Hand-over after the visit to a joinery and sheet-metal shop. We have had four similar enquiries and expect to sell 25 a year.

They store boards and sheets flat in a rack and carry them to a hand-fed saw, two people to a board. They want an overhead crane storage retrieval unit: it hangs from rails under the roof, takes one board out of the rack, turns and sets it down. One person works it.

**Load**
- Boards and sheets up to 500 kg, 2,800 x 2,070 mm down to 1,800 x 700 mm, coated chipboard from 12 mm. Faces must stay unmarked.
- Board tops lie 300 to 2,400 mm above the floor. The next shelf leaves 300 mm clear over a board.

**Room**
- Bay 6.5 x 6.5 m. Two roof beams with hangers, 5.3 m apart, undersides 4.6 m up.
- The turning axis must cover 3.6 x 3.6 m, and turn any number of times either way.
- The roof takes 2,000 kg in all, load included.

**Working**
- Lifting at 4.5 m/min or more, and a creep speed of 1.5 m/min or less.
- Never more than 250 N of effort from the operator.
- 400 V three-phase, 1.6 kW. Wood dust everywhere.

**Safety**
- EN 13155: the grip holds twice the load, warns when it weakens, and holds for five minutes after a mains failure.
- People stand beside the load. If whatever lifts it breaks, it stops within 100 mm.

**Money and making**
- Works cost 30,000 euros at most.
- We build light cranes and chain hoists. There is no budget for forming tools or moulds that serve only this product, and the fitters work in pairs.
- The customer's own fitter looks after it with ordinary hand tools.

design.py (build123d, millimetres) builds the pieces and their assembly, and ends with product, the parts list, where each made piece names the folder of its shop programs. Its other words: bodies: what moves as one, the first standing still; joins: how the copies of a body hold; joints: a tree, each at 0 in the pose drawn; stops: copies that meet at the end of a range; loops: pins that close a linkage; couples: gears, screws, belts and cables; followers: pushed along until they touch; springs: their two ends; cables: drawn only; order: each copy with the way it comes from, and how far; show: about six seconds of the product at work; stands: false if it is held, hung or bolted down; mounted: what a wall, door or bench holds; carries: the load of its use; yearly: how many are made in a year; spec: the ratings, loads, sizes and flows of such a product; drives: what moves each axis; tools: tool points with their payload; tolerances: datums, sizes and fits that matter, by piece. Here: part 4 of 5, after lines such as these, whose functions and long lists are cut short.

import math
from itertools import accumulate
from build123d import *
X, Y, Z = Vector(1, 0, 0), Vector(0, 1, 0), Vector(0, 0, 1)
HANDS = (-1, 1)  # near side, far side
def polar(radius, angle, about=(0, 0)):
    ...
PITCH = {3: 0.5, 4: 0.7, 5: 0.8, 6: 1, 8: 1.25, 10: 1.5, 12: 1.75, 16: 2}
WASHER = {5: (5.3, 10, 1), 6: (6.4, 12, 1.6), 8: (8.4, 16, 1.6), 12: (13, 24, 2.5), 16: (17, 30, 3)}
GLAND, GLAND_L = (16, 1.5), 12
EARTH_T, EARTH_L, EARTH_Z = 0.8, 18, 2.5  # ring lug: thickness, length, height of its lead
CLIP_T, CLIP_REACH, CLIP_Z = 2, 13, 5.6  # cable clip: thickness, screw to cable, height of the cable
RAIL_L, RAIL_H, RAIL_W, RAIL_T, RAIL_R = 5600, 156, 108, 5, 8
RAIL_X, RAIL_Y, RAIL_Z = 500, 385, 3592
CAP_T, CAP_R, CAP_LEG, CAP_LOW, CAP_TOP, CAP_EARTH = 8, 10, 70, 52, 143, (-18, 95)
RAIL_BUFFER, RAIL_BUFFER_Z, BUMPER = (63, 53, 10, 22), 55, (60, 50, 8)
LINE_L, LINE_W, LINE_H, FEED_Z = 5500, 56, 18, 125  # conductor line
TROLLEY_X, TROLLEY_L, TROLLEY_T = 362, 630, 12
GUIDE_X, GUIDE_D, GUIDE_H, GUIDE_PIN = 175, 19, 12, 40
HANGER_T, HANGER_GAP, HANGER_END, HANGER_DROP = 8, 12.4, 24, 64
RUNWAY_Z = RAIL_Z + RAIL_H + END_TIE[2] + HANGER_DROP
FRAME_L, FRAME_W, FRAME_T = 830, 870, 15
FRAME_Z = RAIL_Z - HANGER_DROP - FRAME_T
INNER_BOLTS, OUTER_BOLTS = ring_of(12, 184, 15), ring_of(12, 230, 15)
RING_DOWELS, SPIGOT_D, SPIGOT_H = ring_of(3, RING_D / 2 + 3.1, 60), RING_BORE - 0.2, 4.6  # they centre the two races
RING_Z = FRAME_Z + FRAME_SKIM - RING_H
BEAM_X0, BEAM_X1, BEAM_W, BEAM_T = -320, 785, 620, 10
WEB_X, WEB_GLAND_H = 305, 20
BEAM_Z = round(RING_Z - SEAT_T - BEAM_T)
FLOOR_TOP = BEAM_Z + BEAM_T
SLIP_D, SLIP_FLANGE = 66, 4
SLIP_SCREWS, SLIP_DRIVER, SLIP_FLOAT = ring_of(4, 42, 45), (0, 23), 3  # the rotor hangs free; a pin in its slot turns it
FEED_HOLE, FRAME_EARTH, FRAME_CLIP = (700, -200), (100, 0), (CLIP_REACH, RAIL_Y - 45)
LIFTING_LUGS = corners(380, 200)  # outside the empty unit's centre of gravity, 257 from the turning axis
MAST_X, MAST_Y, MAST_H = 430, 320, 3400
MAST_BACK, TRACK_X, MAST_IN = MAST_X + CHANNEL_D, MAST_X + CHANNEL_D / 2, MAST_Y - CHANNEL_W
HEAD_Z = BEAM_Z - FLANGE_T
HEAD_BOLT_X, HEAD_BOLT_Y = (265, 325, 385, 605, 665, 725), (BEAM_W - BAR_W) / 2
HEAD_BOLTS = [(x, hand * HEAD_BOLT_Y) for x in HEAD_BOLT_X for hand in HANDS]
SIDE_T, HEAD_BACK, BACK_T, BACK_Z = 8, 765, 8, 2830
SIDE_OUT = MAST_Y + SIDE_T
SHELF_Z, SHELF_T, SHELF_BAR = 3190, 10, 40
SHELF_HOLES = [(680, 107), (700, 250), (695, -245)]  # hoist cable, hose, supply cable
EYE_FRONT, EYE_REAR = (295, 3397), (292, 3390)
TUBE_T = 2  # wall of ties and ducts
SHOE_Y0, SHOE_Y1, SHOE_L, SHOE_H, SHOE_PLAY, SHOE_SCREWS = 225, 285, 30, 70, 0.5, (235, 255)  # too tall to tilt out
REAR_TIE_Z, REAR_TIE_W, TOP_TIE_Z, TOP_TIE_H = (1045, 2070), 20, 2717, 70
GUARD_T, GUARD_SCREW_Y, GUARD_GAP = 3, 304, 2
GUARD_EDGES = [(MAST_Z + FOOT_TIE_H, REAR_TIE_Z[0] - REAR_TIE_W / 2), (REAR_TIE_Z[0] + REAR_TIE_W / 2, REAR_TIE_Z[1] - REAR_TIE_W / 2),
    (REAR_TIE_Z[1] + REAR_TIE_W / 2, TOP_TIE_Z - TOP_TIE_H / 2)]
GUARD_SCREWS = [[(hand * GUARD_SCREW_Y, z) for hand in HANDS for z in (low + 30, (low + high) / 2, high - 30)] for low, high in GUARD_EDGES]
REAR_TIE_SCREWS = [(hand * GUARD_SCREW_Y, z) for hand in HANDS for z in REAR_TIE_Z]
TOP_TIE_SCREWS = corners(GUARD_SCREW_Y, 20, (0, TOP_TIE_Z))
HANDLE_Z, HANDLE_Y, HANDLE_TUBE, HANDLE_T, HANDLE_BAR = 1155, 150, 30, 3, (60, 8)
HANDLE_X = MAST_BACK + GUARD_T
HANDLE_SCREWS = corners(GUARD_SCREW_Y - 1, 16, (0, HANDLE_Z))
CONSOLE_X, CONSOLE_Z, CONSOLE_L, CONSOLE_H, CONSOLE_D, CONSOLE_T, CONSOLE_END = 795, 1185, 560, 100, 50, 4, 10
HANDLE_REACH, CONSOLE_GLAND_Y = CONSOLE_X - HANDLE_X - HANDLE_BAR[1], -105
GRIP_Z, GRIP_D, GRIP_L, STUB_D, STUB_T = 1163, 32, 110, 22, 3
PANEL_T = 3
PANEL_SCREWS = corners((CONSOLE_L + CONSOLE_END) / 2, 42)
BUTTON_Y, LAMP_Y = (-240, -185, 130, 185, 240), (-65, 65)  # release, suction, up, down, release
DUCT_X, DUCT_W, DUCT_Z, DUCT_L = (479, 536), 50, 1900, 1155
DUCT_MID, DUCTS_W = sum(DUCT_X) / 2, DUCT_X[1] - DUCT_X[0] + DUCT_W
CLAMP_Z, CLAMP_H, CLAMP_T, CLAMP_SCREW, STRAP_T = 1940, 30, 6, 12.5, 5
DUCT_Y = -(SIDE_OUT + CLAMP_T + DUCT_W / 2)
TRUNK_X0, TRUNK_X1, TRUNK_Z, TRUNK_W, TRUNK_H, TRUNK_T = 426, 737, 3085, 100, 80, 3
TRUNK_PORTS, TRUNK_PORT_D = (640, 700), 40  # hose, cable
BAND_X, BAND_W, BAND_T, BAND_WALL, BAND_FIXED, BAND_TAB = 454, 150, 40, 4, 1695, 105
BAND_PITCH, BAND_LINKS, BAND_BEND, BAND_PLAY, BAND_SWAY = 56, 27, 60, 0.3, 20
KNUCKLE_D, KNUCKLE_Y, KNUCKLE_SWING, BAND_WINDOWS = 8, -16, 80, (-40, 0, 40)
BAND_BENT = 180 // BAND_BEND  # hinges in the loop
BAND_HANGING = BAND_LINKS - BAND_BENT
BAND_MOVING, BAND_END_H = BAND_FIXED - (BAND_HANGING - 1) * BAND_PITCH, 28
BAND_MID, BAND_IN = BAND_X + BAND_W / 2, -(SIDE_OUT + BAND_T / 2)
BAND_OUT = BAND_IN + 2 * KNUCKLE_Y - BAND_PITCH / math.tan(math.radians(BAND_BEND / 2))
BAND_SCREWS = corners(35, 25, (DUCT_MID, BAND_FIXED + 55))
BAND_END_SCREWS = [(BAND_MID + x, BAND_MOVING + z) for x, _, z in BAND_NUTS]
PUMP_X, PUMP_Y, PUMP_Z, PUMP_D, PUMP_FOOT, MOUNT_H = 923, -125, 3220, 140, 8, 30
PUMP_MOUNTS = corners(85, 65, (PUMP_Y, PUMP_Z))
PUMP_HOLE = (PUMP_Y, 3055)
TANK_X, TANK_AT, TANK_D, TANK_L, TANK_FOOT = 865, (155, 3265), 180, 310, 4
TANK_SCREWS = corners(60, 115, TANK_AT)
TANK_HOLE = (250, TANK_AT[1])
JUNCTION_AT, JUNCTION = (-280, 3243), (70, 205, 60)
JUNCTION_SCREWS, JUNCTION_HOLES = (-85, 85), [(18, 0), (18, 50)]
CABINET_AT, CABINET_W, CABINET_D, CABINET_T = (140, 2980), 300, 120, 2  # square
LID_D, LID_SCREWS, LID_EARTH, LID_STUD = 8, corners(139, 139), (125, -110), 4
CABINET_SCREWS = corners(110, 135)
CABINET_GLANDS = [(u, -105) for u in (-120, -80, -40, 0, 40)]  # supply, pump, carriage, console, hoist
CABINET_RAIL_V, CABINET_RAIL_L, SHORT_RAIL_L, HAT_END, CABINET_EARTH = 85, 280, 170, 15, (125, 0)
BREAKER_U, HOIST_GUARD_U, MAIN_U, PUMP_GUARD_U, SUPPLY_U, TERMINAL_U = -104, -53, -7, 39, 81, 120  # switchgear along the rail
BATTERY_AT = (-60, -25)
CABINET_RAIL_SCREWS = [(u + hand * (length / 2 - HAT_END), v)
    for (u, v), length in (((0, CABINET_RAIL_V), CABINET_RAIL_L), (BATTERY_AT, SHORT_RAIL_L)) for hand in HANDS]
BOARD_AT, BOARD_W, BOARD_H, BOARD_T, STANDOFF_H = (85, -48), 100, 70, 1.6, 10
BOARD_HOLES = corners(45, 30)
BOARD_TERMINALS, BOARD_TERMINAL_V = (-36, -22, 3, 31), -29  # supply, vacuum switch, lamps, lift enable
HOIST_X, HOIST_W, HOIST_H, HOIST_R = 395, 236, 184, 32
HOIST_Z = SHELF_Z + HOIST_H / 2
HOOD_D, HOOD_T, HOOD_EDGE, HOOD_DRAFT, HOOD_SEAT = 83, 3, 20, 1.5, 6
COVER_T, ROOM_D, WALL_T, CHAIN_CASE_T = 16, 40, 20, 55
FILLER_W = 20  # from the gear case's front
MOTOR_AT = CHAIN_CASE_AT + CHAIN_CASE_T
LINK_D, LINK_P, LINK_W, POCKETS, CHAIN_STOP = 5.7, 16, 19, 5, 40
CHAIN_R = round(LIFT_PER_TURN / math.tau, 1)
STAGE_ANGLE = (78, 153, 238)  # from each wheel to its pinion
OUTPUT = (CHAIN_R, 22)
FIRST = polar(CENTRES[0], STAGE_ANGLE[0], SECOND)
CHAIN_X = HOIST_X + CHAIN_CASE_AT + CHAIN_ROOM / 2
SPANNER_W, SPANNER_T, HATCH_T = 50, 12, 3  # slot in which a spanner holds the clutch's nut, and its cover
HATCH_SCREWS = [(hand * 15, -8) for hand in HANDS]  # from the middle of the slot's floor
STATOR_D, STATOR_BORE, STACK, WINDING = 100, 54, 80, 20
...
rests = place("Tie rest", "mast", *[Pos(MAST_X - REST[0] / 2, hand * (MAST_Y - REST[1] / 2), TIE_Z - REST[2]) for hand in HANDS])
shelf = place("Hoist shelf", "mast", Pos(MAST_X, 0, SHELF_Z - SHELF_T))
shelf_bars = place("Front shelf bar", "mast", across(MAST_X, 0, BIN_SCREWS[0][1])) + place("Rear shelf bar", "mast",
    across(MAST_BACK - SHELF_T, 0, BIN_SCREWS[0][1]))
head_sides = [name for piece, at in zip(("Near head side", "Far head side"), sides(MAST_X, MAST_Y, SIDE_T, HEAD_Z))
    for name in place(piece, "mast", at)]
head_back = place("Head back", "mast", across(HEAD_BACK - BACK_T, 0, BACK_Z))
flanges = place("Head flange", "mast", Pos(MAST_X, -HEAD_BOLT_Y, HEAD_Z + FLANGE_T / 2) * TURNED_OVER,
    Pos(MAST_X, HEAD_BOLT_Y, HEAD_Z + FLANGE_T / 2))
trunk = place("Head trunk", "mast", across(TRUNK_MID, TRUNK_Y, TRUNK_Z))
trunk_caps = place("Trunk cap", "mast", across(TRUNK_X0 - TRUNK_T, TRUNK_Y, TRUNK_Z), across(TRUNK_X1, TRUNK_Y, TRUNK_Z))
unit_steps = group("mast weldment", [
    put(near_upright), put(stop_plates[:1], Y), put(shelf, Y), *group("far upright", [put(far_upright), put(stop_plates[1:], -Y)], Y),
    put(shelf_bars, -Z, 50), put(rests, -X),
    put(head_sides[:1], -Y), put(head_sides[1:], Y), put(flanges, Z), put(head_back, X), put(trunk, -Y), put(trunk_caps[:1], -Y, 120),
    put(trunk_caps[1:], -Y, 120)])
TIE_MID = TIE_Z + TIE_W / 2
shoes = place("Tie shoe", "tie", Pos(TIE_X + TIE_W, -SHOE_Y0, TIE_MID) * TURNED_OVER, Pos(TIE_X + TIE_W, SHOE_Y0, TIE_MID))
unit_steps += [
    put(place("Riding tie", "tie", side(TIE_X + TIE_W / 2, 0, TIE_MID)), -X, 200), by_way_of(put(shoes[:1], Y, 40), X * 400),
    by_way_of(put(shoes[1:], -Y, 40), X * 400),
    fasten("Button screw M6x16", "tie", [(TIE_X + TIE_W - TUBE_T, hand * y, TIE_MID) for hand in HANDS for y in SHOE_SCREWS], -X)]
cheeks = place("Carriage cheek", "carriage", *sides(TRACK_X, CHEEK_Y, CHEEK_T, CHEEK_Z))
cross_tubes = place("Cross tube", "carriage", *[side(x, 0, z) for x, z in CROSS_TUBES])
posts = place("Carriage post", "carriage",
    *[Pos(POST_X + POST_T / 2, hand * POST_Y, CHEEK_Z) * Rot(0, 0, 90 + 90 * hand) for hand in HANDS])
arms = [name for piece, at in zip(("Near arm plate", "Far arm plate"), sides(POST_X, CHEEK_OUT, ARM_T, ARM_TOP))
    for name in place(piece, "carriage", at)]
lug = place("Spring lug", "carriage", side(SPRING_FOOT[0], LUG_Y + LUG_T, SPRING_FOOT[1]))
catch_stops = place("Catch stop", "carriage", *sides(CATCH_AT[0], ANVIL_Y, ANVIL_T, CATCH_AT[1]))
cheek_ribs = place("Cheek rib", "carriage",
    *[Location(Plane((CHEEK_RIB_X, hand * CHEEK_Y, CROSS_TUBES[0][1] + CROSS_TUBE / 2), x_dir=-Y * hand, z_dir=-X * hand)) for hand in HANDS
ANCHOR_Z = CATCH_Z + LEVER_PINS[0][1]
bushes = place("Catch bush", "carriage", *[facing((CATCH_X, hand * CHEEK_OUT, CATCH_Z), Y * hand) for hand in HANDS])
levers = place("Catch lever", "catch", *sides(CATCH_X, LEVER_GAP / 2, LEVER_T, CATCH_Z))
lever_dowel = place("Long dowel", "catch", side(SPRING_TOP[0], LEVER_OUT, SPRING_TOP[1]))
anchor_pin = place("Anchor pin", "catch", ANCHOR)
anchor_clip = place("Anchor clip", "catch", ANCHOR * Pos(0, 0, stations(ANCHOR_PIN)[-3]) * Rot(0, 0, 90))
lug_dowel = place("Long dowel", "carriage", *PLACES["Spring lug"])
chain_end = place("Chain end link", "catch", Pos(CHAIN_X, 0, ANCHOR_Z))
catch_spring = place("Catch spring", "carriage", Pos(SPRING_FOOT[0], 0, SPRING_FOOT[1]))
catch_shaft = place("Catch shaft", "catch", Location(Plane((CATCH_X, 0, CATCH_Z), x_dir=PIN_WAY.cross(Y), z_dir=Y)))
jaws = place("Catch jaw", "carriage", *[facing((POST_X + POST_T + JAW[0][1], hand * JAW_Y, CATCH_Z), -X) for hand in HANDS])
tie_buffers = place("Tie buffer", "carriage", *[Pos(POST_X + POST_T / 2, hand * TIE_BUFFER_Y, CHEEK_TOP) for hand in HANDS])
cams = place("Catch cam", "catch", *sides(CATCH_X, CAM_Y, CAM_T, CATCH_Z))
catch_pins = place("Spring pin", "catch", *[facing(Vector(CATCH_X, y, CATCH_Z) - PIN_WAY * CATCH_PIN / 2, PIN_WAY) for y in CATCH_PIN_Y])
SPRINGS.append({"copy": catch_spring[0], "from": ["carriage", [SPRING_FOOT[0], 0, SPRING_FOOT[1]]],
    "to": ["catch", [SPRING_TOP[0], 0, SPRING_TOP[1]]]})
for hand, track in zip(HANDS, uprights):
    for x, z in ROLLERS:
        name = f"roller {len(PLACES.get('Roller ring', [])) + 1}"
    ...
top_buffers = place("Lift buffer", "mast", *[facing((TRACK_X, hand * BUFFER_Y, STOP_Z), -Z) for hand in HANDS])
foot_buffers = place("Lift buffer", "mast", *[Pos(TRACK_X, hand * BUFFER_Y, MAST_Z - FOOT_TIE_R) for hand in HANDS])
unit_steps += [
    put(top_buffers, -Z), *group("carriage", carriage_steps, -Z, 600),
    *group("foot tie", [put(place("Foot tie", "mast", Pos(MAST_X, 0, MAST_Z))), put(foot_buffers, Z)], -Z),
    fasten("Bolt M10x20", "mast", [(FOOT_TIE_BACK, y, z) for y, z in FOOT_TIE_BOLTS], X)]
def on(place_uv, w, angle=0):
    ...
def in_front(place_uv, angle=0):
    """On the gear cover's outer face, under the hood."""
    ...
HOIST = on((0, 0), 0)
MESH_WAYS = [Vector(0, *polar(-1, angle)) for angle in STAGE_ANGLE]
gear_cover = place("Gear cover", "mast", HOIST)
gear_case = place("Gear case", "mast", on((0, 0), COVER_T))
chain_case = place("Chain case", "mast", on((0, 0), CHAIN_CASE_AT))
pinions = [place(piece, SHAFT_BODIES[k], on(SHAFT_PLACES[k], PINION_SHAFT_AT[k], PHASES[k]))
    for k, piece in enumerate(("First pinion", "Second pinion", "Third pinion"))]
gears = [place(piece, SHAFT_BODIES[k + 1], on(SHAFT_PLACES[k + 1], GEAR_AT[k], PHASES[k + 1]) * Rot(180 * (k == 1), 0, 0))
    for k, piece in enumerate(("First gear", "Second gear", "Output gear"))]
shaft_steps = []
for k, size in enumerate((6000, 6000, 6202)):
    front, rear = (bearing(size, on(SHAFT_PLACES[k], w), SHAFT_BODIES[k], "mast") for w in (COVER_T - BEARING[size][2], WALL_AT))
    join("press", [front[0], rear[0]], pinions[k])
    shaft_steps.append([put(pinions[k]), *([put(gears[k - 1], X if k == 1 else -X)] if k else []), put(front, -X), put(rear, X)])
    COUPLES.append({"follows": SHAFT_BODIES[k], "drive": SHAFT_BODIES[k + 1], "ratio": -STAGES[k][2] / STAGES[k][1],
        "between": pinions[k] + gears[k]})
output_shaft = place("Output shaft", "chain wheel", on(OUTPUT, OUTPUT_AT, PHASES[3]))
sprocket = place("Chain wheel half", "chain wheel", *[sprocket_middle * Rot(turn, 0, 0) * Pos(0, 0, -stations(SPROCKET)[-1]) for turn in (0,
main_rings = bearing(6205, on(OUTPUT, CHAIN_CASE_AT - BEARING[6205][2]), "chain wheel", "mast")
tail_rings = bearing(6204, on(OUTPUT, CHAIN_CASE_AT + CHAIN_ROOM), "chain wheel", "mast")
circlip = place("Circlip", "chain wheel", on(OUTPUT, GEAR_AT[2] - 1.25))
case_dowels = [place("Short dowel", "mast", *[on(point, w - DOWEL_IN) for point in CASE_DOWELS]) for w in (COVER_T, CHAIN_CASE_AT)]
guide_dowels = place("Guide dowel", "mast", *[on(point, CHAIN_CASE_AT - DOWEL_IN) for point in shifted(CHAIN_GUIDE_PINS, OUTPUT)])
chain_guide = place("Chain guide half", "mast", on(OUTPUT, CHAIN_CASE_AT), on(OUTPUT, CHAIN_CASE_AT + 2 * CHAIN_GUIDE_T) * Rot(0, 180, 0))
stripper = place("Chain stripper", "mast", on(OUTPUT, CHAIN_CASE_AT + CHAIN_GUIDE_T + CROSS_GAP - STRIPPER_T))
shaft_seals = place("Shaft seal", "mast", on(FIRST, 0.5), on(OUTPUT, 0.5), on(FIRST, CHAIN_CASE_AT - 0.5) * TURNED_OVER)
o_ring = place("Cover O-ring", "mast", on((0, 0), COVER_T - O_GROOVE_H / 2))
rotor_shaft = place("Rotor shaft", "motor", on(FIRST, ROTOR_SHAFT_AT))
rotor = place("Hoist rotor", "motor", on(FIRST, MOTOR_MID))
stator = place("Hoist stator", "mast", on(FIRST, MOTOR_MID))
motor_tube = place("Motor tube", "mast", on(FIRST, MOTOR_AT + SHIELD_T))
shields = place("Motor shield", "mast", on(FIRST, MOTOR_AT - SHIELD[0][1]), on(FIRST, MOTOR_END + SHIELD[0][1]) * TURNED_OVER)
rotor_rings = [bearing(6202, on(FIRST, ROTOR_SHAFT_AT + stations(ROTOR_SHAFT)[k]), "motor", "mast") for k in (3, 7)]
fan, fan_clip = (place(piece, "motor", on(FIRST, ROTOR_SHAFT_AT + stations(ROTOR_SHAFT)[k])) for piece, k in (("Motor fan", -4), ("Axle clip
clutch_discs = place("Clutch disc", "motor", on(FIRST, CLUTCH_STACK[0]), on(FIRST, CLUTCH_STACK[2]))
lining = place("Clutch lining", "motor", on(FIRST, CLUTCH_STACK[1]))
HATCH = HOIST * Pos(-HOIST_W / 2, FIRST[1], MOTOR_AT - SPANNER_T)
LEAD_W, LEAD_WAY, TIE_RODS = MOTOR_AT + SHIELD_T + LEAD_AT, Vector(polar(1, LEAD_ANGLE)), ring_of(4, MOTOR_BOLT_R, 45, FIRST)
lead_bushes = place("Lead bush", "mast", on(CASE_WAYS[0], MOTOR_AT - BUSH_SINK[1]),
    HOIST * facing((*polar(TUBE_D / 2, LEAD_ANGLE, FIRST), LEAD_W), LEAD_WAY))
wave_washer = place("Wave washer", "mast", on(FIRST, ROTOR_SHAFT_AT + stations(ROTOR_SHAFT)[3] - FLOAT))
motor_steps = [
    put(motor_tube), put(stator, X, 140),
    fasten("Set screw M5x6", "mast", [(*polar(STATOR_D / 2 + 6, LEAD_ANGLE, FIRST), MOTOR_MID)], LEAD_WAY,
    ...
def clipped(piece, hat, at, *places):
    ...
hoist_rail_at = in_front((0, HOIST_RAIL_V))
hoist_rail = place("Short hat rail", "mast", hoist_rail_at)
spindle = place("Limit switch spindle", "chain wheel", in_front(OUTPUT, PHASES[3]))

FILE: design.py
hoist_steps = [
    put(gear_case), put(case_dowels[0], -X), put(case_dowels[1] + guide_dowels, X), put(shaft_seals[2:], X),
    *group("output shaft", [put(output_shaft), put(main_rings, X), put(sprocket[:1], X)], X),
    put(chain_guide[:1], X), put(stripper, X), put(chain_guide[1:], X), put(sprocket[1:], X), put(tail_rings, X), put(chain_case, X),
    put(lead_bushes[:1], X), put(place("Cable gland", "mast", on(CASE_WAYS[1], MOTOR_AT)), X),
    *group("gear train", [*group("first pinion", shaft_steps[0]), *group("second pinion", shaft_steps[1], MESH_WAYS[0]),
        *group("third pinion", shaft_steps[2], MESH_WAYS[1]), put(gears[2], MESH_WAYS[2])], -X), put(circlip, -X),
    *group("gear cover", [put(gear_cover), put(shaft_seals[:2], -X), put(o_ring, X)], -X),
    fasten("Cap screw M6x80", "mast", level(CASE_SCREWS, CASE_SINK), -Z, HOIST),
    put(place("Filler plug", "mast", HOIST * facing((0, HOIST_H / 2, COVER_T + FILLER_W), Y)), Z),
    put(clutch_discs[:1], X), *group("hoist motor", motor_steps, X), put(place("Fan cowl", "mast", on(FIRST, MOTOR_END - SHIELD_T)), X),
    put(place("Cowl sleeve", "mast", *[on(point, MOTOR_END) for point in TIE_RODS]), X),
    put(place("Tie rod", "mast", *[on(point, MOTOR_AT - TIE_ROD_IN + TIE_ROD) for point in TIE_RODS]), X, TIE_ROD + COWL_L),
    *[{**step, "travel": COWL_L} for step in washered("Lock nut M5", "mast", level(TIE_RODS, MOTOR_END + COWL_LUG), Z, HOIST)],
    put(place("Clutch cover", "mast", HATCH), -Y), fasten("Cap screw M4x10", "mast", [(-HATCH_T, *point) for point in HATCH_SCREWS], -X, HATCH),
    put(place("Brake magnet", "mast", in_front(FIRST, STAGE_ANGLE[0])) + place("Brake disc", "motor", in_front(FIRST)), -X),
    fasten("Cap screw M4x45", "mast", level(BRAKE_SCREWS, -BRAKE_H), -Z, HOIST),
    put(place("Limit switch", "mast", in_front(OUTPUT)) + spindle, -X), put(place("Transformer", "mast", in_front(TRANSFORMER_AT)), -X),
    fasten("Cap screw M4x10", "mast", level(EAR_SCREWS, -EAR_T), -Z, HOIST),
    put(place("Brake rectifier", "mast", in_front(RECTIFIER_AT)), -X), fasten("Cap screw M4x25", "mast", [(*RECTIFIER_AT, -RECTIFIER_H)], -Z, HOIST),
    *screwed_on("Earth lug", "mast", in_front(HOIST_EARTH, -90), EARTH_T),
    put(hoist_rail, -X), fasten("Button screw M4x8", "mast", level(HOIST_RAIL_SCREWS, -1), -Z, HOIST),
    clipped("Reversing contactor", hoist_rail, hoist_rail_at, -39), clipped("Speed contactor", hoist_rail, hoist_rail_at, 30),
    clipped("Terminal block", hoist_rail, hoist_rail_at, 69),
    put(place("Hoist hood", "mast", in_front((0, 0))), -X), fasten("Cap screw M5x16", "mast", level(HOOD_SCREWS, -HOOD_SEAT), -Z, HOIST)]
BIN_BACK, CHAIN_END = MAST_BACK - SHELF_T, (CHAIN_X, BIN_Y, BIN_Z + BIN_T + CHAIN_STOP / 2)
chain_box = place("Chain box", "mast", Pos(BIN_BACK - BIN_D / 2, BIN_Y, BIN_Z))
chain_stop = place("Chain stop", "mast", Pos(*CHAIN_END))
join("rests", chain_stop, chain_box)  # it is clamped on the chain and lies under its heap
unit_steps += [
    *group("hoist", hoist_steps, -X, 600),
    by_way_of(fasten("Bolt M8x25", "mast", [(HOIST_X + w, hand * HOIST_BOLT_U, SHELF_Z - SHELF_T) for w in HOIST_BOLT_W for hand in HANDS], -Z),
        Z * -50, X * -1500),
    *group("chain box", [put(chain_box), put(chain_stop, Z, BIN_H)], -Z),
    *[by_way_of(fasten(piece, "mast", [(BIN_BACK - BIN_T - t, y, z) for y, z in BIN_SCREWS], -X), X * -1500)
        for piece, t in (("Washer M6", 0), ("Button screw M6x16", WASHER[6][2]))]]

# Vacuum unit and cabinet, on the head's back
BACK = across(HEAD_BACK, 0, 0)
CABINET = BACK * Pos(*CABINET_AT)
cabinet = place("Cabinet", "mast", CABINET)
standoffs = place("Standoff", "mast", *[CABINET * Pos(*point) for point in shifted(BOARD_HOLES, BOARD_AT)])
join("press", standoffs, cabinet)
cabinet_rail_at, battery_rail_at = CABINET * Pos(0, CABINET_RAIL_V, CABINET_T), CABINET * Pos(*BATTERY_AT, CABINET_T)
cabinet_rail, battery_rail = place("Long hat rail", "mast", cabinet_rail_at), place("Short hat rail", "mast", battery_rail_at)
unit_steps += [
    *group("cabinet", [put(cabinet), put(standoffs, -X, 20)], X),
    fasten("Button screw M6x10", "mast", level(CABINET_SCREWS, CABINET_T), Z, CABINET),
    *screwed_on("Earth lug", "mast", CABINET * Pos(*CABINET_EARTH, CABINET_T) * Rot(0, 0, 90), EARTH_T),
    put(cabinet_rail + battery_rail, X, 150), fasten("Button screw M4x8", "mast", level(CABINET_RAIL_SCREWS, CABINET_T + 1), Z, CABINET),
    clipped("Main breaker", cabinet_rail, cabinet_rail_at, BREAKER_U), clipped("Hoist breaker", cabinet_rail, cabinet_rail_at, HOIST_GUARD_U),
    clipped("Contactor", cabinet_rail, cabinet_rail_at, MAIN_U), clipped("Motor breaker", cabinet_rail, cabinet_rail_at, PUMP_GUARD_U),
    clipped("Power supply", cabinet_rail, cabinet_rail_at, SUPPLY_U),
    clipped("Double-deck terminal block", cabinet_rail, cabinet_rail_at, TERMINAL_U),
    clipped("Backup battery", battery_rail, battery_rail_at, 0),
    put(place("Monitor board", "mast", CABINET * Pos(*BOARD_AT, STANDOFF_H)), X, 150),
    fasten("Cap screw M3x6", "mast", level(shifted(BOARD_HOLES, BOARD_AT), STANDOFF_H + BOARD_T), Z, CABINET),
    *[by_way_of(put(place("Cable gland", "mast", *[BACK * facing((*point, -BACK_T), -Z) for point in points]), -X, GLAND_L + 4), Y * rise / 5,
        Z * rise, X * 400)
      for points, rise in ((shifted(CABINET_GLANDS, CABINET_AT) + [PUMP_HOLE], -400), (shifted(JUNCTION_HOLES, JUNCTION_AT), 400))],
    *group("cabinet lid", [put(place("Cabinet lid", "mast", CABINET * Pos(0, 0, CABINET_D + LID_D) * TURNED_OVER)),
        *screwed_on("Earth lug", "mast", CABINET * Location(Plane((*LID_EARTH, CABINET_D - LID_STUD), x_dir=Y, z_dir=-Z)), EARTH_T)], X),
    fasten("Button screw M5x16", "mast", level(LID_SCREWS, CABINET_D + LID_D), Z, CABINET),
    put(place("Junction box", "mast", BACK * Pos(*JUNCTION_AT)), X),
    fasten("Button screw M5x16", "mast", level(shifted([(0, v) for v in JUNCTION_SCREWS], JUNCTION_AT), -BACK_T), -Z, BACK),
    put(place("Vacuum tank", "mast", BACK * Pos(*TANK_AT)), X), fasten("Bolt M8x12", "mast", level(TANK_SCREWS, TANK_FOOT), Z, BACK),
    put(place("Pump mount", "mast", *[BACK * Pos(*point) for point in PUMP_MOUNTS]), X),
    put(place("Vacuum pump", "mast", BACK * Pos(PUMP_Y, PUMP_Z, MOUNT_H)), X, 200),
    fasten("Button screw M8x16", "mast", level(PUMP_MOUNTS, MOUNT_H + PUMP_FOOT), Z, BACK),
    put(place("Eye bolt", "mast", *[BACK * Pos(hand * EYE_REAR[0], EYE_REAR[1]) for hand in HANDS]), X, 30),
    *[put(place("Eye bolt", "mast", Location(Plane((EYE_FRONT[0], hand * SIDE_OUT, EYE_FRONT[1]), x_dir=X, z_dir=Y * hand))), Y * hand, 30)
        for hand in HANDS],
    *[by_way_of(fasten("Nut M10", "mast", [point], way), Y * hand * -100, Z * 200) for hand in HANDS
      for point, way in (((HEAD_BACK - BACK_T, hand * EYE_REAR[0], EYE_REAR[1]), -X), ((EYE_FRONT[0], hand * MAST_Y, EYE_FRONT[1]), -Y * hand))]]

# Rear ties, guards and handle
REAR = across(MAST_BACK, 0, 0)
PANEL = across(CONSOLE_X + CONSOLE_D, 0, CONSOLE_Z)
handle_bar = place("Handle bar", "mast", across(HANDLE_X, 0, HANDLE_Z))
handle_arms = place("Handle arm", "mast", *[across(CONSOLE_X - HANDLE_REACH / 2, hand * HANDLE_Y, HANDLE_Z) for hand in HANDS])
console = place("Console", "mast", Location(Plane((CONSOLE_X, 0, CONSOLE_Z), x_dir=Z, z_dir=Y)))
console_ends = place("Console end", "mast", *sides(CONSOLE_X + CONSOLE_D / 2, CONSOLE_L / 2, CONSOLE_END, CONSOLE_Z))
STUBS = [facing((CONSOLE_X + CONSOLE_D / 2, hand * CONSOLE_L / 2, GRIP_Z), Y * hand) for hand in HANDS]
stubs = place("Grip stub", "mast", *STUBS)
grips = place("Grip", "mast", *[at * Pos(0, 0, CONSOLE_END + 6) for at in STUBS])
join("weld", handle_arms, handle_bar + console)
join("weld", console_ends, console)
pair("weld", stubs, console_ends)
pair("press", grips, stubs)
rear_ties = place("Rear tie", "mast", *[side(MAST_BACK + REAR_TIE_W / 2, 0, z) for z in REAR_TIE_Z])
top_tie = place("Top tie", "mast", side(MAST_BACK + REAR_TIE_W / 2, 0, TOP_TIE_Z))
cable_bushes = place("Cable bush", "mast",
    *[facing((MAST_BACK + REAR_TIE_W / 2, -HANDLE_Y, z - hand * h / 2), -Z * hand) for z, h in ((REAR_TIE_Z[1], REAR_TIE_W), (TOP_TIE_Z, TOP_TIE_H))
    for hand in HANDS])
pair("press", cable_bushes, 2 * rear_ties[1:] + 2 * top_tie)
console_gland = place("Cable gland", "mast", facing((CONSOLE_X, CONSOLE_GLAND_Y, HANDLE_Z), -X))
PANEL_UNITS = {"Push button": BUTTON_Y, "Emergency stop": [0], "Green lamp": LAMP_Y[:1], "Red lamp": LAMP_Y[1:]}
panel_units = [name for piece, places in PANEL_UNITS.items() for name in place(piece, "mast", *[PANEL * Pos(y, 0, PANEL_T) for y in places])]
unit_steps += [
    put(rear_ties[:1], X), *group("rear tie", [put(rear_ties[1:]), put(cable_bushes[:1], Z), put(cable_bushes[1:2], -Z)], X),
    *group("top tie", [put(top_tie), put(cable_bushes[2:3], Z), put(cable_bushes[3:], -Z)], X),
    fasten("Cap screw M6x30", "mast", level(REAR_TIE_SCREWS, REAR_TIE_W), Z, REAR),
    fasten("Button screw M6x10", "mast", level(TOP_TIE_SCREWS, TUBE_T), Z, REAR),
    put([name for piece, (low, _) in zip(("Lower guard", "Middle guard", "Upper guard"), GUARD_EDGES)
        for name in place(piece, "mast", REAR * Pos(0, low))], X),
    fasten("Button screw M6x10", "mast", level(sum(GUARD_SCREWS, []), GUARD_T), Z, REAR),
    *group("handle", [put(handle_bar), put(handle_arms, X), put(console, X), put(console_ends[:1], -Y), put(console_ends[1:], Y), put(stubs[:1], -Y),
        put(stubs[1:], Y), put(console_gland, -X, 30)], X),
    by_way_of(fasten("Bolt M8x20", "mast", level(HANDLE_SCREWS, GUARD_T + HANDLE_BAR[1]), Z, REAR), Z * 100, X * 600), put(grips[:1], -Y, 130),
    put(grips[1:], Y, 130),
    *group("panel", [put(place("Console panel", "mast", PANEL)), put(panel_units, X),
        put(place("Panel nut", "mast", *[PANEL * Pos(y, 0) * TURNED_OVER for places in PANEL_UNITS.values() for y in places]), -X)], X),
    fasten("Button screw M5x12", "mast", level(PANEL_SCREWS, PANEL_T), Z, PANEL)]

# Ducts, energy chain and foot box
CLAMP_OUT = DUCT_Y - DUCT_W / 2 - STRAP_T
duct_clamp = place("Duct clamp", "mast", side(DUCT_MID, -SIDE_OUT, CLAMP_Z))
duct_strap = place("Duct strap", "mast", side(DUCT_MID, CLAMP_OUT, CLAMP_Z) * TURNED_OVER)
ducts = place("Duct", "mast", *[Pos(x, DUCT_Y, DUCT_Z + DUCT_L / 2) * Rot(0, 0, turn) for x, turn in zip(DUCT_X, (0, 180))])
LINKS, before, pivot = {}, "mast", Pos(BAND_MID, BAND_IN + KNUCKLE_Y, BAND_FIXED)
energy_chain = place("Fixed end bracket", "mast", Pos(BAND_MID, BAND_IN, BAND_FIXED)) + place("Moving end bracket", "carriage",
    Pos(BAND_MID, BAND_OUT, BAND_MOVING))
for k in range(BAND_LINKS):
    name, bent = f"link {k + 1}", BAND_BEND * (k >= BAND_HANGING)
    LINKS[name] = pivot * Rot(-bent, 0, 0) * Pos(0, -KNUCKLE_Y, 0)
    energy_chain += place(("Open" if k < 4 else "Covered") + (" outer link" if k % 2 else " inner link"), name, LINKS[name])
    hinge(name, before, pivot.position, -X, range=[-bent, KNUCKLE_SWING - bent], limp=True)
    before, pivot = name, LINKS[name] * Pos(0, KNUCKLE_Y, -BAND_PITCH)
foot_box = place("Foot box", "carriage", Pos(POST_X, BOX_WALL, BOX_Z))
ledge = place("Elbow ledge", "carriage", Pos(BOX_TOWER[0], BOX_WALL, LEDGE_Z))
join("weld", ledge, foot_box)
cable_elbow, hose_elbow = (place(piece, "carriage", Pos(x, BAND_OUT, LEDGE_Z + LEDGE_T))
    for piece, (x, _, _) in zip(("Cable elbow", "Hose elbow"), ELBOWS))
elbow_nut = place("Elbow nut", "carriage", Pos(ELBOWS[0][0], BAND_OUT, LEDGE_Z) * TURNED_OVER)
unit_steps += [
    put(place("Duct bracket", "mast", side(DUCT_MID, -MAST_Y, DUCT_Z)), -Y), put(energy_chain, -Y, 200),
    fasten("Cap screw M6x20", "mast", [(x, -SIDE_OUT - BAND_WALL, z) for x, z in BAND_SCREWS], -Y),
    put(duct_clamp, -Y), put(ducts, -Z, 30), put(duct_strap, -Y),
    *[fasten(piece, "mast", [(DUCT_MID + hand * CLAMP_SCREW, y, CLAMP_Z) for hand in HANDS], -Y)
        for piece, y in (("Washer M6", CLAMP_OUT), ("Cap screw M6x70", CLAMP_OUT - WASHER[6][2]))],
    {"group": "foot box", "steps": [put(foot_box), put(ledge, Y), put(cable_elbow, Z), put(elbow_nut, -Z)]},
    by_way_of(put(["@foot box"], Z, 6), Y * -300),
    fasten("Button screw M6x16", "carriage", [(POST_X - BOX_T, y, z) for y, z in BOX_SCREWS], -X),
    fasten("Button screw M6x20", "carriage", [(x, BOX_WALL - BOX_T, z) for x, z in BAND_END_SCREWS], -Y),
    put(hose_elbow, Z, 30)]

# Brace, valve tray, yoke, crossbar and pads
brace = place("Brace tube", "carriage", side(BRACE_AT[0], 0, BRACE_AT[1]))
brace_ends = place("Brace end", "carriage", *sides(BRACE_AT[0], CHEEK_OUT - BRACE_END[2], BRACE_END[2], BRACE_AT[1]))
rating_plate = place("Rating plate", "carriage", side(SIGN_AT[0], -ARM_OUT, SIGN_AT[1]))
saddle = place("Saddle", "carriage", Pos(PAD_X, 0, SADDLE_Z))
yoke_cheeks = place("Yoke cheek", "carriage", *sides(YOKE_PIN[0], ARM_OUT, YOKE_T, YOKE_PIN[1]))
TAB_X = (PAD_X - FORK_GAP / 2 - YOKE_T, PAD_X + FORK_GAP / 2)
tabs = place("Yoke tab", "carriage", *[across(x, hand * TAB_Y, SADDLE_Z) for x in TAB_X for hand in HANDS])
crossbar = place("Crossbar", "carriage", side(PAD_X, 0, CROSSBAR_Z))
plugs = place("Tube plug", "carriage", *[Location(Plane((PAD_X, hand * CROSSBAR_L / 2, CROSSBAR_Z), x_dir=X, z_dir=Y * hand)) for hand in HANDS])
join("weld", brace_ends, brace)
join("weld", yoke_cheeks + tabs, saddle)
join("glue", rating_plate, arms[:1])
join("press", plugs, crossbar)
INLET = (VALVE_AT[0] + VALVE_PORT[0], VALVE_AT[1] + VALVE_PORT[1], TRAY_Z + TRAY_T + VALVE_PORT[2])
TRAY_UNITS = {"Suction valve": VALVE_AT, "Vacuum switch": SWITCH_AT, "Vacuum filter": FILTER_AT}
unit_steps += [
    *group("brace", [put(brace), put(brace_ends[:1], -Y), put(brace_ends[1:], Y)], Z),
    *[fasten("Bolt M10x20", "carriage", [(BRACE_AT[0] + x, hand * ARM_OUT, BRACE_AT[1]) for x in (-BRACE_BOLT, BRACE_BOLT)], Y * hand)
        for hand in HANDS],
    put(place("Valve tray", "carriage", Pos(TRAY_X, 0, TRAY_Z)), Z, 130),
    *[fasten("Button screw M6x10", "carriage", [(x, hand * (CHEEK_OUT - TRAY_T), z) for x, z in TRAY_SCREWS], -Y * hand) for hand in HANDS],
    put([name for piece, point in TRAY_UNITS.items() for name in place(piece, "carriage", Pos(*point, TRAY_Z + TRAY_T))], Z, 130),
    fasten("Button screw M5x12", "carriage", [(x + hand * UNIT_SCREW, y, TRAY_Z) for x, y in TRAY_UNITS.values() for hand in HANDS], -Z),
    put(rating_plate + place("Vacuum gauge", "carriage", side(GAUGE_AT[0], -ARM_OUT, GAUGE_AT[1])), -Y, 30),
    *group("yoke", [put(saddle), put(yoke_cheeks, Z), put(tabs, -Z)], -X, 200)]
for hand in HANDS:
    for screw, nut, points in (("Cap screw M16x40", "Lock nut M16", [YOKE_PIN]), ("Bolt M10x35", "Lock nut M10", YOKE_BOLTS)):
        unit_steps += [fasten(screw, "carriage", [(x, hand * (ARM_OUT + YOKE_T), z) for x, z in points], Y * hand),
            fasten(nut, "carriage", [(x, hand * CHEEK_OUT, z) for x, z in points], -Y * hand)]
unit_steps += [
    put(place("Hose tee", "carriage", Pos(*TEE_AT, SADDLE_Z + SADDLE_T)), Z),
    fasten("Cap screw M5x40", "carriage", level(shifted(TEE_SCREWS, TEE_AT), SADDLE_Z + SADDLE_T + 30), Z),
    *group("crossbar", [put(crossbar), put(plugs[:1], -Y), put(plugs[1:], Y),
        fasten("Button screw M8x10", "carriage", [(PAD_X, y, PAD_TOP + PAD_GAP) for y in SPRING_STUDS], -Z)], -Z),
    # These two bolts work as pins: their lock nuts are only snug
    fasten("Bolt M12x120", "carriage", [(TAB_X[1] + YOKE_T, hand * TAB_Y, CROSSBAR_Z) for hand in HANDS], X),
    fasten("Lock nut M12", "carriage", [(TAB_X[0], hand * TAB_Y, CROSSBAR_Z) for hand in HANDS], -X)]
PADS = ("near pad", "far pad")
SEAL_Z = PAD_TOP - PAD_T - RIM_T
for name, hand in zip(PADS, HANDS):
    at = Pos(PAD_X, hand * PAD_Y, 0)
    pad_plate = place("Pad plate", name, at * Pos(0, 0, PAD_TOP - PAD_T))
    seal_frame = place("Seal frame", name, at * Pos(0, 0, SEAL_Z))
    seals = [place(piece, name, at * Rot(0, 0, turn + half_turn) * Pos(0, width / 2 + RIM_OUT, SEAL_Z))[0] for half_turn in (0, 180)
        for piece, turn, width in (("Long suction seal", 0, PAD_W), ("Short suction seal", 90, PAD_L))]
    join("glue", pad_plate + seals, seal_frame)
    pair("glue", seals, seals[1:] + seals[:1])
    ribs = place("Pad rib", name, *[at * Pos(0, (k - (RIB_COUNT - 1) / 2) * RIB_STEP, PAD_TOP - PAD_T - RIB[2]) for k in range(RIB_COUNT)])
    join("glue", ribs, pad_plate)
    fork = place("Pad fork", name, *[at * Rot(0, 0, turn) * side(-FORK_OUT, 0, PAD_TOP) for turn in (0, 180)])
    pin_at = at * across(-FORK_OUT - PAD_PIN[0][1], 0, CROSSBAR_Z)
    pad_pin, cotter = place("Pad pin", name, pin_at), place("Spring cotter", name, pin_at * Pos(0, 0, COTTER_AT))
    knob = place("Star knob", name, at * across(FORK_OUT, 0, CROSSBAR_Z))
    join("snap", cotter, pad_pin)
    pad_springs = place("Pad spring", name, *[at * Pos(0, way * PAD_SPRING_Y, PAD_TOP - PAD_POCKET) for way in HANDS])
    SPRINGS += [{"copy": spring, "from": [name, spot(at, 0, way * PAD_SPRING_Y, PAD_TOP - PAD_POCKET)],
        "to": ["carriage", spot(at, 0, way * PAD_SPRING_Y, PAD_TOP + PAD_GAP)]} for spring, way in zip(pad_springs, HANDS)]
    unit_steps += [
        *group(name, [
            put(pad_plate), put(seal_frame, -Z), *[put([seal], -Z) for seal in seals], put(ribs, -Z),
            put(fork, Z), fasten("Button screw M6x16", name, level(FORK_SCREWS, PAD_TOP + FORK_T), Z, at),
            put(place("Pad elbow", name, at * Pos(PORT_X, 0, PAD_TOP) * Rot(0, 0, 90 * hand)), Z), put(pad_springs, Z)], -Z),
        put(pad_pin, -X, 160), put(knob, X, 45), put(cotter, Z, 50)]
    hinge(name, "carriage", spot(at, 0, 0, CROSSBAR_Z), X, range=[-ROCK, ROCK])

# Slew beam, slewing ring, top frame and trolleys
beam_floor = place("Beam floor", "mast", Pos(0, 0, BEAM_Z))
ring_seat = place("Ring seat", "mast", Pos(0, 0, FLOOR_TOP))
beam_bars = place("Beam bar", "mast", *[Pos(BEAM_X0, hand * HEAD_BOLT_Y, FLOOR_TOP) for hand in HANDS])
beam_ribs = place("Beam rib", "mast", *[Pos(x + BEAM_T / 2, 0, FLOOR_TOP) for x in (BEAM_X0, BEAM_X1 - BEAM_T)]) + place("Beam web", "mast",
    Pos(WEB_X, 0, FLOOR_TOP))
join("weld", ring_seat + beam_bars + beam_ribs, beam_floor)
join("weld", beam_ribs, beam_bars)
slip_driver = place("Short dowel", "mast", Pos(*SLIP_DRIVER, BEAM_Z))
top_frame = place("Top frame", "trolley", Pos(0, 0, FRAME_Z))
ring_dowels = place("Short dowel", "trolley", *[facing((*point, FRAME_Z + FRAME_T), -Z) for point in RING_DOWELS])
join("press", slip_driver, beam_floor)
join("press", ring_dowels, top_frame)
lifting_lugs = place("Lifting lug", "trolley", *[side(x, y, FRAME_Z + FRAME_T) for x, y in LIFTING_LUGS])
join("weld", lifting_lugs, top_frame)
FRAME_TOP, IN_BEAM = FRAME_Z + FRAME_T, FLOOR_TOP + WEB_GLAND_H
unit_steps += [
    *group("slew beam", [put(beam_floor), put(ring_seat, Z), put(beam_bars, Z), put(beam_ribs, Z), put(slip_driver, Z),
        by_way_of(put(place("Cable gland", "mast", facing((WEB_X + BEAM_T / 2, 0, IN_BEAM), X)), X, 20), Z * 100)], Z),
    *[{**step, "travel": 700} for step in washered("Bolt M16x50", "mast", level(HEAD_BOLTS, HEAD_Z), -Z)],
    put(place("Slewing ring inner", "mast", Pos(0, 0, RING_Z)) + place("Slewing ring outer", "trolley", Pos(0, 0, RING_Z)), Z),
    *washered("Bolt M12x45", "mast", level(INNER_BOLTS, BEAM_Z), -Z),
    *group("top frame", [put(top_frame), put(lifting_lugs, Z), put(ring_dowels, Z)], Z), *washered("Bolt M12x35", "trolley", level(OUTER_BOLTS, FRAME_TOP), Z),
    put(place("Slip ring stator", "trolley", Pos(0, 0, FRAME_TOP)) + place("Slip ring rotor", "mast", Pos(0, 0, FLOOR_TOP + SLIP_FLOAT)), Z),
    fasten("Button screw M5x12", "trolley", level(SLIP_SCREWS, FRAME_TOP + SLIP_FLANGE), Z),
    *screwed_on("Earth lug", "trolley", Pos(*FRAME_EARTH, FRAME_TOP) * Rot(0, 0, 180), EARTH_T),
    *screwed_on("Cable clip", "trolley", Pos(*FRAME_CLIP, FRAME_TOP) * Rot(0, 0, 180), CLIP_T)]
for at in GIRDERS:
    for hand in HANDS:
        unit_steps += trolley("trolley", at * Pos(hand * TROLLEY_X - RAIL_X, 0, 0), hand, at is GIRDERS[1] and hand > 0)
ORDER = [*runway_steps, *group("bridge", bridge_steps, Y, 1800), *runway_caps, *group("unit", unit_steps, X, 4400), *girder_caps]
TRAVEL = RAIL_L / 2 - CAP_T - RAIL_BUFFER[1] - BUMPER[2] - TROLLEY_X - TROLLEY_L / 2  # to each side of a rail's middle
TIE_RISE = SHELF_Z - SHELF_T - SHELF_BAR - TIE_MID - SHOE_H / 2

CABLES = []


def cable(d, finish, radius=None, **legs):
    """A cable through the corners given for each body in turn, bent round each of them."""
    path = [(body, Vector(point)) for body, points in legs.items() for point in points]
    ways = [(b - a).normalized() for (_, a), (_, b) in zip(path, path[1:])]
    through = [[*path[0], ways[0]]]
    for (body, corner), a, b in zip(path[1:], ways, ways[1:]):
        lead = (radius or 3.3 * d) * math.tan(math.radians(a.get_angle(b) / 2))
        if body in LINKS:
            through.append([body, corner, heading(LINKS[body], -Z)])
        else:
            through += [[body, corner - a * lead, a], [body, corner + b * lead, b]] if lead > 0.5 else [[body, corner, b]]
    through.append([*path[-1], ways[-1]])
    CABLES.append({"d": d, "finish": finish,
        "through": [point for point, before in zip(through, [None, *through]) if not before or (point[1] - before[1]).length > 0.5]})


def jumper(at, a, b, height, d=3):
    """A bundle of leads that arches from one terminal to the next."""
    cable(d, "red plastic", mast=[spot(at, *point) for point in (a, (*a[:2], height), (*b[:2], height), b)])

def earth(k, body, *points):
    """From an earth lug's barrel to the protective conductor's terminal; the points count from the lug."""
    cable(3, "#9db800 plastic", **{body: [spot(PLACES["Earth lug"][k], *point)
        for point in ((EARTH_L, 0, EARTH_Z), (EARTH_L + 12, 0, EARTH_Z), *points)]})


def in_links(x):
    """A point in the middle of each link of the energy chain."""
    return {name: [spot(at, x - BAND_MID, 0, -BAND_PITCH / 2)] for name, at in LINKS.items()}


def from_cabinet(k, start):
    """From a device's terminals out through a gland, to the inside of the head."""
    u, v = CABINET_GLANDS[k]
    return [spot(CABINET, *point) for point in (start, (*start[:2], 90 + 5 * k), (u, v, 90 + 5 * k), (u, v, -65 - 10 * k))]


CORD, HOSE, FLEX = "black rubber", "dark grey rubber", "light grey rubber"
PICKUP, FEED_X = 90, RAIL_X - RAIL_L / 2 - 70
LEFT_X, UNIT_Z, TEE_Z = RUNWAYS[0].position.X, INLET[2], SADDLE_Z + SADDLE_T + 15
JUNCTION_OUT, JUNCTION_IN = shifted(JUNCTION_HOLES, JUNCTION_AT)
WHEEL_MID, UNDER_ARM, ON_TIE = HOIST_Z + OUTPUT[1], ARM_TOP - ARM_ROOT_H - 8, RUNWAY_Z - HANGER_DROP + CLIP_Z
ON_WHEEL = ["chain wheel", (CHAIN_X, CHAIN_R, WHEEL_MID + CHAIN_R), Y]
for through in ([["carriage", (CHAIN_X, 0, ANCHOR_Z + LINK_P), Z], ["mast", (CHAIN_X, 0, WHEEL_MID), Z], ON_WHEEL],
    [ON_WHEEL, *[["mast", (CHAIN_X, 2 * CHAIN_R, z), -Z] for z in (WHEEL_MID, BIN_Z + 60)],
    *[["mast", Vector(CHAIN_END) + Y * y, Y] for y in (-30, 20)]]):
    CABLES.append({"d": 7, "finish": "blackened steel", "through": through})
# Supply
cable(9, CORD, runway=[spot(RUNWAYS[0], x, 0, FEED_Z) for x in (-RAIL_L / 2 - 35, -LINE_L / 2)])
cable(9, CORD, bridge=[(LEFT_X, TROLLEY_X - 45, RUNWAY_Z + PICKUP), (LEFT_X, 0, RUNWAY_Z + PICKUP), (LEFT_X, 0, ON_TIE), (FEED_X, 0, ON_TIE),
    (FEED_X, RAIL_Y, RAIL_Z + FEED_Z), (RAIL_X - LINE_L / 2, RAIL_Y, RAIL_Z + FEED_Z)])
cable(9, CORD, trolley=[(TROLLEY_X - 45, RAIL_Y, RAIL_Z + PICKUP), (0, RAIL_Y, RAIL_Z + PICKUP), (0, RAIL_Y, FRAME_TOP + CLIP_Z),
    (0, 130, FRAME_TOP + CLIP_Z), (0, 70, FRAME_TOP + 20), (0, SLIP_D / 2, FRAME_TOP + 20)])
cable(9, CORD, mast=[
    (15, 0, IN_BEAM + 5), (65, 0, IN_BEAM + 5), (130, 0, BEAM_Z + BEAM_T / 2), (222, 0, BEAM_Z + BEAM_T / 2), (270, 0, IN_BEAM),
    (350, 0, IN_BEAM), (*FEED_HOLE, IN_BEAM + 10), (*FEED_HOLE, HEAD_Z - 40), (690, *JUNCTION_IN), (HEAD_BACK + 12, *JUNCTION_IN)])
cable(9, CORD, mast=[*from_cabinet(0, (BREAKER_U, 53, 57)), (700, -160, 2945), (735, -245, 3095), (*SHELF_HOLES[2], 3155),
    (*SHELF_HOLES[2], SHELF_Z), (690, *JUNCTION_OUT), (HEAD_BACK + 12, *JUNCTION_OUT)])
# Earth: runway, bridge, hoist, cabinet with mast, its lid, top frame
for k, body in enumerate(("runway", "bridge")):
    earth(k, body, (30, 0, (RAIL_L - LINE_L) / 2 - CAP_T))
earth(2, "mast", (30, 0, 25), (30, 13, 25))
earth(3, "mast", (42, 0, 23), (52.5, 0, 23))
earth(4, "mast", (100, 12, 8), (CABINET_RAIL_V - LID_EARTH[1], 0, 8), (CABINET_RAIL_V - LID_EARTH[1], 0, 66.5))
earth(5, "trolley", (48, 0, 20), (FRAME_EARTH[0] - SLIP_D / 2, 0, 20))
# Pump, carriage, console and hoist; the cable ties along the way are left out
cable(8, CORD, mast=[*from_cabinet(1, (PUMP_GUARD_U, 53, 58.5)), (680, *PUMP_HOLE), (830, *PUMP_HOLE), (830, PUMP_Y, PUMP_Z - 60)])
cable(7, FLEX, mast=[
    *from_cabinet(2, (TERMINAL_U - 10, 62, 38)), (TRUNK_PORTS[1], -230, TRUNK_Z), (TRUNK_PORTS[1], -400, TRUNK_Z), (DUCT_X[1], -400, TRUNK_Z + 15),
    (DUCT_X[0], DUCT_Y, TRUNK_Z + 15), (DUCT_X[0], DUCT_Y, DUCT_Z - 30), (ELBOWS[0][0], BAND_IN, BAND_FIXED + BAND_TAB + 20),
    (ELBOWS[0][0], BAND_IN, BAND_FIXED)],
    **in_links(ELBOWS[0][0]), carriage=[(ELBOWS[0][0], BAND_OUT, BAND_MOVING), (ELBOWS[0][0], BAND_OUT, LEDGE_Z + LEDGE_T + ELBOWS[0][1]),
        (395, BAND_OUT, LEDGE_Z + LEDGE_T + ELBOWS[0][1]),
              (428, -440, 385), (428, -420, UNDER_ARM), (332, -350, UNDER_ARM), (332, -230, UNDER_ARM), (370, -150, 130), (370, 205, 130),
              (65, 205, 200), (65, 205, TRAY_Z + 85), (VALVE_AT[0] + 45, 205, TRAY_Z + 85)])
cable(8, CORD, mast=[
    *from_cabinet(3, (TERMINAL_U, 62, 38)), (MAST_BACK + REAR_TIE_W / 2, -HANDLE_Y, BACK_Z), (MAST_BACK + REAR_TIE_W / 2, -HANDLE_Y, HANDLE_Z + 200),
    (HANDLE_X + 15, CONSOLE_GLAND_Y, HANDLE_Z + 80),
    (HANDLE_X + 15, CONSOLE_GLAND_Y, HANDLE_Z), (CONSOLE_X + 28, CONSOLE_GLAND_Y, HANDLE_Z), (CONSOLE_X + 28, BUTTON_Y[1] + 7, CONSOLE_Z - 6)])
cable(9, CORD, mast=[*from_cabinet(4, (TERMINAL_U + 10, 62, 38)), (*SHELF_HOLES[0], 3075), (*SHELF_HOLES[0], HOIST_Z + CASE_WAYS[1][1]),
    spot(HOIST, *CASE_WAYS[1], -24), spot(HOIST, 84, CASE_WAYS[1][1], -31)])
cable(6, CORD, mast=[spot(HOIST, *point)
    for point in ((-70, -23, -43), (-70, 20, -43), (*CASE_WAYS[0], -43), (*CASE_WAYS[0], MOTOR_AT + 2 * SHIELD_T),
    (*polar(FIN_D / 2 + 20, LEAD_ANGLE, FIRST), LEAD_W), (*polar(STATOR_D / 2 - 4, LEAD_ANGLE, FIRST), LEAD_W))])
cable(5, CORD, carriage=[(VALVE_AT[0] - 45, VALVE_AT[1], TRAY_Z + 85), (*SWITCH_AT, TRAY_Z + 85), (*SWITCH_AT, TRAY_Z + TRAY_T + 56)])
for a, b in (((75, -34, -36), (75, -6, -38)), ((62, -70, -36), (40, -74, -47)), ((20, -74, -47), (-6, -74, -47)), ((-26, -74, -47), (-52, -74, -47)),
    ((65, 25, -52), (38, 25, -50)), ((25, 8, -50), (25, -30, -47)), ((-5, -30, -47), (40, 72, -18)), ((10, 72, -18), (-22, 42, -38)),
    ((-14, -30, -47), (17, 66, -18))):
    jumper(HOIST, a, b, -68)
for a, b, height in (
    # The main breaker feeds hoist, pump and 24 V side by side; only the hoist lies behind the main contactor
    ((BREAKER_U + 16, 111, 57), (HOIST_GUARD_U - 8, 111, 58.5), 90), ((BREAKER_U, 117, 57), (PUMP_GUARD_U - 8, 117, 58.5), 98),
    ((BREAKER_U - 16, 123, 57), (SUPPLY_U, 123, 73), 108), ((HOIST_GUARD_U, 53, 58.5), (MAIN_U - 7, 107, 49), 88),
    ((MAIN_U - 7, 63, 49), (TERMINAL_U - 8, 108, 38), 108),
    # 24 V into the battery unit, and its mains contact into the vacuum switch's loop
    ((SUPPLY_U - 8, 46, 73), (BATTERY_AT[0] + 20, BATTERY_AT[1] + 35, 53), 90),
    ((BATTERY_AT[0] + 45, BATTERY_AT[1] + 30, 53), (TERMINAL_U - 6, 56, 37.5), 80),
):
    jumper(CABINET, a, b, height, 4)
for a, u in zip([(BATTERY_AT[0] + 45, BATTERY_AT[1] - 35, 53), *[(TERMINAL_U + u, 56, 35) for u in (-12, 0, 12)]], BOARD_TERMINALS):
    jumper(CABINET, a, (BOARD_AT[0] + u + 2.5, BOARD_AT[1] + BOARD_TERMINAL_V, STANDOFF_H + BOARD_T), 88, 4)
PANEL_Y = sorted(y for places in PANEL_UNITS.values() for y in places)
for a, b in zip(PANEL_Y, PANEL_Y[1:]):
    for v in (-4, 4):  # signals and common
        jumper(PANEL, (a + 4, v, PANEL_T - 32), (b - 4, v, PANEL_T - 32), -41)
# Vacuum: pump, tank, energy chain, valve, filter, tee and pads. Switch and gauge branch off the tee,
# behind valve and filter
cable(14, HOSE, mast=[(PUMP_X, PUMP_Y + 25, PUMP_Z + 120), (PUMP_X, -30, PUMP_Z + 120), (TANK_X, 0, TANK_AT[1] + 115),
    (TANK_X, TANK_AT[0] - 115, TANK_AT[1] + 115)])
cable(14, FLEX, mast=[
    (HEAD_BACK + 1, *TANK_HOLE), (*SHELF_HOLES[1], TANK_HOLE[1]), (*SHELF_HOLES[1], TRUNK_Z), (TRUNK_PORTS[0], 150, TRUNK_Z),
    (TRUNK_PORTS[0], -375, TRUNK_Z), (DUCT_X[1], DUCT_Y, TRUNK_Z + 10), (DUCT_X[1], DUCT_Y, DUCT_Z - 30),
    (DUCT_X[1], BAND_IN, BAND_FIXED + BAND_TAB + 20), (ELBOWS[1][0], BAND_IN, BAND_FIXED)],
    **in_links(ELBOWS[1][0]), carriage=[(ELBOWS[1][0], BAND_OUT, LEDGE_Z)])
cable(14, HOSE, carriage=[
    (ELBOWS[1][0] - ELBOWS[1][2] + 10, BAND_OUT, LEDGE_Z + LEDGE_T + ELBOWS[1][1]), (430, BAND_OUT, LEDGE_Z + LEDGE_T + ELBOWS[1][1]),
    (430, -400, 485), (430, -400, UNDER_ARM), (345, -340, UNDER_ARM), (345, -230, UNDER_ARM), (367, -150, 110), (367, INLET[1], 110),
    (80, *INLET[1:]), INLET])
cable(14, HOSE, carriage=[(VALVE_AT[0], VALVE_AT[1] - 40, UNIT_Z), (VALVE_AT[0], FILTER_AT[1] + 34, UNIT_Z)])
cable(14, HOSE, carriage=[(FILTER_AT[0] - 265, FILTER_AT[1], TRAY_Z + 40), (-380, FILTER_AT[1], TRAY_Z + 40), (-460, FILTER_AT[1], TEE_Z),
    (-530, TEE_AT[1] - 30, TEE_Z), (TEE_AT[0] + 27, TEE_AT[1] - 30, TEE_Z)])
cable(6, HOSE, carriage=[(TEE_AT[0] + 27, TEE_AT[1] + 30, TEE_Z), (-540, TEE_AT[1] + 30, TEE_Z), (-440, 243, UNIT_Z),
    (SWITCH_AT[0], 243, UNIT_Z), (SWITCH_AT[0], SWITCH_AT[1] + 35, UNIT_Z)])
cable(6, HOSE, carriage=[(SWITCH_AT[0] - 30, SWITCH_AT[1], UNIT_Z), (-200, SWITCH_AT[1], UNIT_Z), (-200, 50, TRAY_Z), (-200, -220, TRAY_Z),
    (GAUGE_AT[0], -220, GAUGE_AT[1]), (GAUGE_AT[0], 16 - ARM_OUT, GAUGE_AT[1])])
for name, hand in zip(PADS, HANDS):
    mouth = (PAD_X + PORT_X, hand * (PAD_Y - PAD_ELBOW[1] + 5), PAD_TOP + PAD_ELBOW[0])
    cable(14, HOSE, carriage=[(-595, TEE_AT[1] + hand * 55, TEE_Z), (-595, TEE_AT[1] + hand * 85, TEE_Z), (-595, hand * 250, CROSSBAR_Z),
        (-595, hand * 300, CROSSBAR_Z), (-630, hand * 370, CROSSBAR_Z), (-630, hand * 620, CROSSBAR_Z)],
        **{name: [(mouth[0], hand * (PAD_Y - 80), mouth[2]), mouth]})

YELLOW, BLUE, WHITE, ORANGE = "#f5d335 paint", "#0b2459 paint", "#dde1e2 paint", "#df9528 paint"
LIME, OLIVE, GREY, BLACK, ZINC = "#c9c900 paint", "#808006 paint", "#6f6f6f paint", "#232423 paint", "zinc steel"
S235, S355, C45, CR_MO, CASE_STEEL = "mild steel S235", "structural steel S355", "steel C45", "alloy steel 42CrMo4", "case-hardening steel 16MnCr5"
ALUMINIUM, SHEET_ALUMINIUM = "aluminium 6061-T6", "aluminium 5052-H32"


def made(material, finish, *pieces, **more):
    return {piece: {"folder": piece.lower().replace(" ", "_"), "material": material, "finish": finish, **more} for piece in pieces}


def bought(name, finish, material, grams, threads=(), **more):
    return {"bought": name, "finish": finish, "material": material, "grams": grams, "threads": list(threads), **more}


def threads(size, points, way, length, male=False):
    d, pitch = size if isinstance(size, tuple) else (size, PITCH[size])
    return [{"male": male, "d": d, "pitch": pitch, "from": point, "to": Vector(point) + way * length} for point in points]


def stud(size, length, start=0):
    return threads(size, [(0, 0, start)], -Z, length, male=True)


def hoisting(start, end, seconds):
    """The carriage moves two pitches for each link that rolls through the energy chain's loop."""
    way = 1 if end > start else -1
    bend = lambda k, rolled: BAND_BEND * (0 <= k + rolled - BAND_HANGING < BAND_BENT)
    links = lambda rolled: {name: bend(k, rolled) - bend(k, 0) for k, name in enumerate(LINKS) if not (bend(k, rolled) and bend(k, rolled - way))}
    return [{"move": {"lift": 2 * BAND_PITCH * rolled, **links(rolled)}, "seconds": seconds, "steady": True}
        for rolled in range(start + way, end + way, way)]


def copies(piece, shape):
    return [at * shape for at in PLACES[piece]]


if __name__ == "__main__":
    assembly = Compound(children=[
        *copies("Rail half", make_rail_half()),  # Rail half
        *copies("Conductor line", make_conductor_line()),  # Conductor line
        *copies("End tie", make_end_tie()),  # End tie
        *copies("Cable clip", make_cable_clip()),  # Cable clip
        *copies("Trolley plate", make_trolley_plate()),  # Trolley plate
        *copies("Axle", make_axle()),  # Axle
        *copies("Guide roller", make_guide_roller()),  # Guide roller
        *copies("Guide dowel", make_dowel(GUIDE_PIN)),  # Guide dowel
        *copies("Spring pin", make_spring_pin()),  # Spring pin
        *copies("Trolley bumper", make_trolley_bumper()),  # Trolley bumper
        *copies("Wheel", make_wheel()),  # Wheel
        *copies("Bearing 6202 inner", make_inner_ring(6202)),  # Bearing 6202 inner
        *copies("Bearing 6202 outer", make_outer_ring(6202)),  # Bearing 6202 outer
        *copies("Axle clip", make_axle_clip()),  # Axle clip
        *copies("Hanger foot", make_hanger_foot()),  # Hanger foot
        *copies("Hanger cheek", make_hanger_cheek()),  # Hanger cheek
        *copies("Trolley pin", make_trolley_pin()),  # Trolley pin
        *copies("Counter roller", make_counter_roller()),  # Counter roller
        *copies("Roller sleeve", make_roller_sleeve()),  # Roller sleeve
        *copies("Current collector", make_current_collector()),  # Current collector
        *copies("Rail cap", make_rail_cap()),  # Rail cap
        *copies("Rail buffer", make_rail_buffer()),  # Rail buffer
        *copies("Earth lug", make_earth_lug()),  # Earth lug
        *copies("Cable gland", make_cable_gland()),  # Cable gland
        *copies("Near upright", make_near_upright()),  # Near upright
        *copies("Far upright", make_far_upright()),  # Far upright
        *copies("Stop plate", make_stop_plate()),  # Stop plate
        *copies("Tie rest", make_tie_rest()),  # Tie rest
        *copies("Hoist shelf", make_hoist_shelf()),  # Hoist shelf
        *copies("Front shelf bar", make_front_shelf_bar()),  # Front shelf bar
        *copies("Rear shelf bar", make_rear_shelf_bar()),  # Rear shelf bar
        *copies("Near head side", make_near_head_side()),  # Near head side
        *copies("Far head side", make_far_head_side()),  # Far head side
        *copies("Head back", make_head_back()),  # Head back
        *copies("Head flange", make_head_flange()),  # Head flange
        *copies("Head trunk", make_head_trunk()),  # Head trunk
        *copies("Trunk cap", make_trunk_cap()),  # Trunk cap
        *copies("Tie shoe", make_tie_shoe()),  # Tie shoe
        *copies("Riding tie", make_riding_tie()),  # Riding tie
        *copies("Carriage cheek", make_carriage_cheek()),  # Carriage cheek
        *copies("Cross tube", make_cross_tube()),  # Cross tube
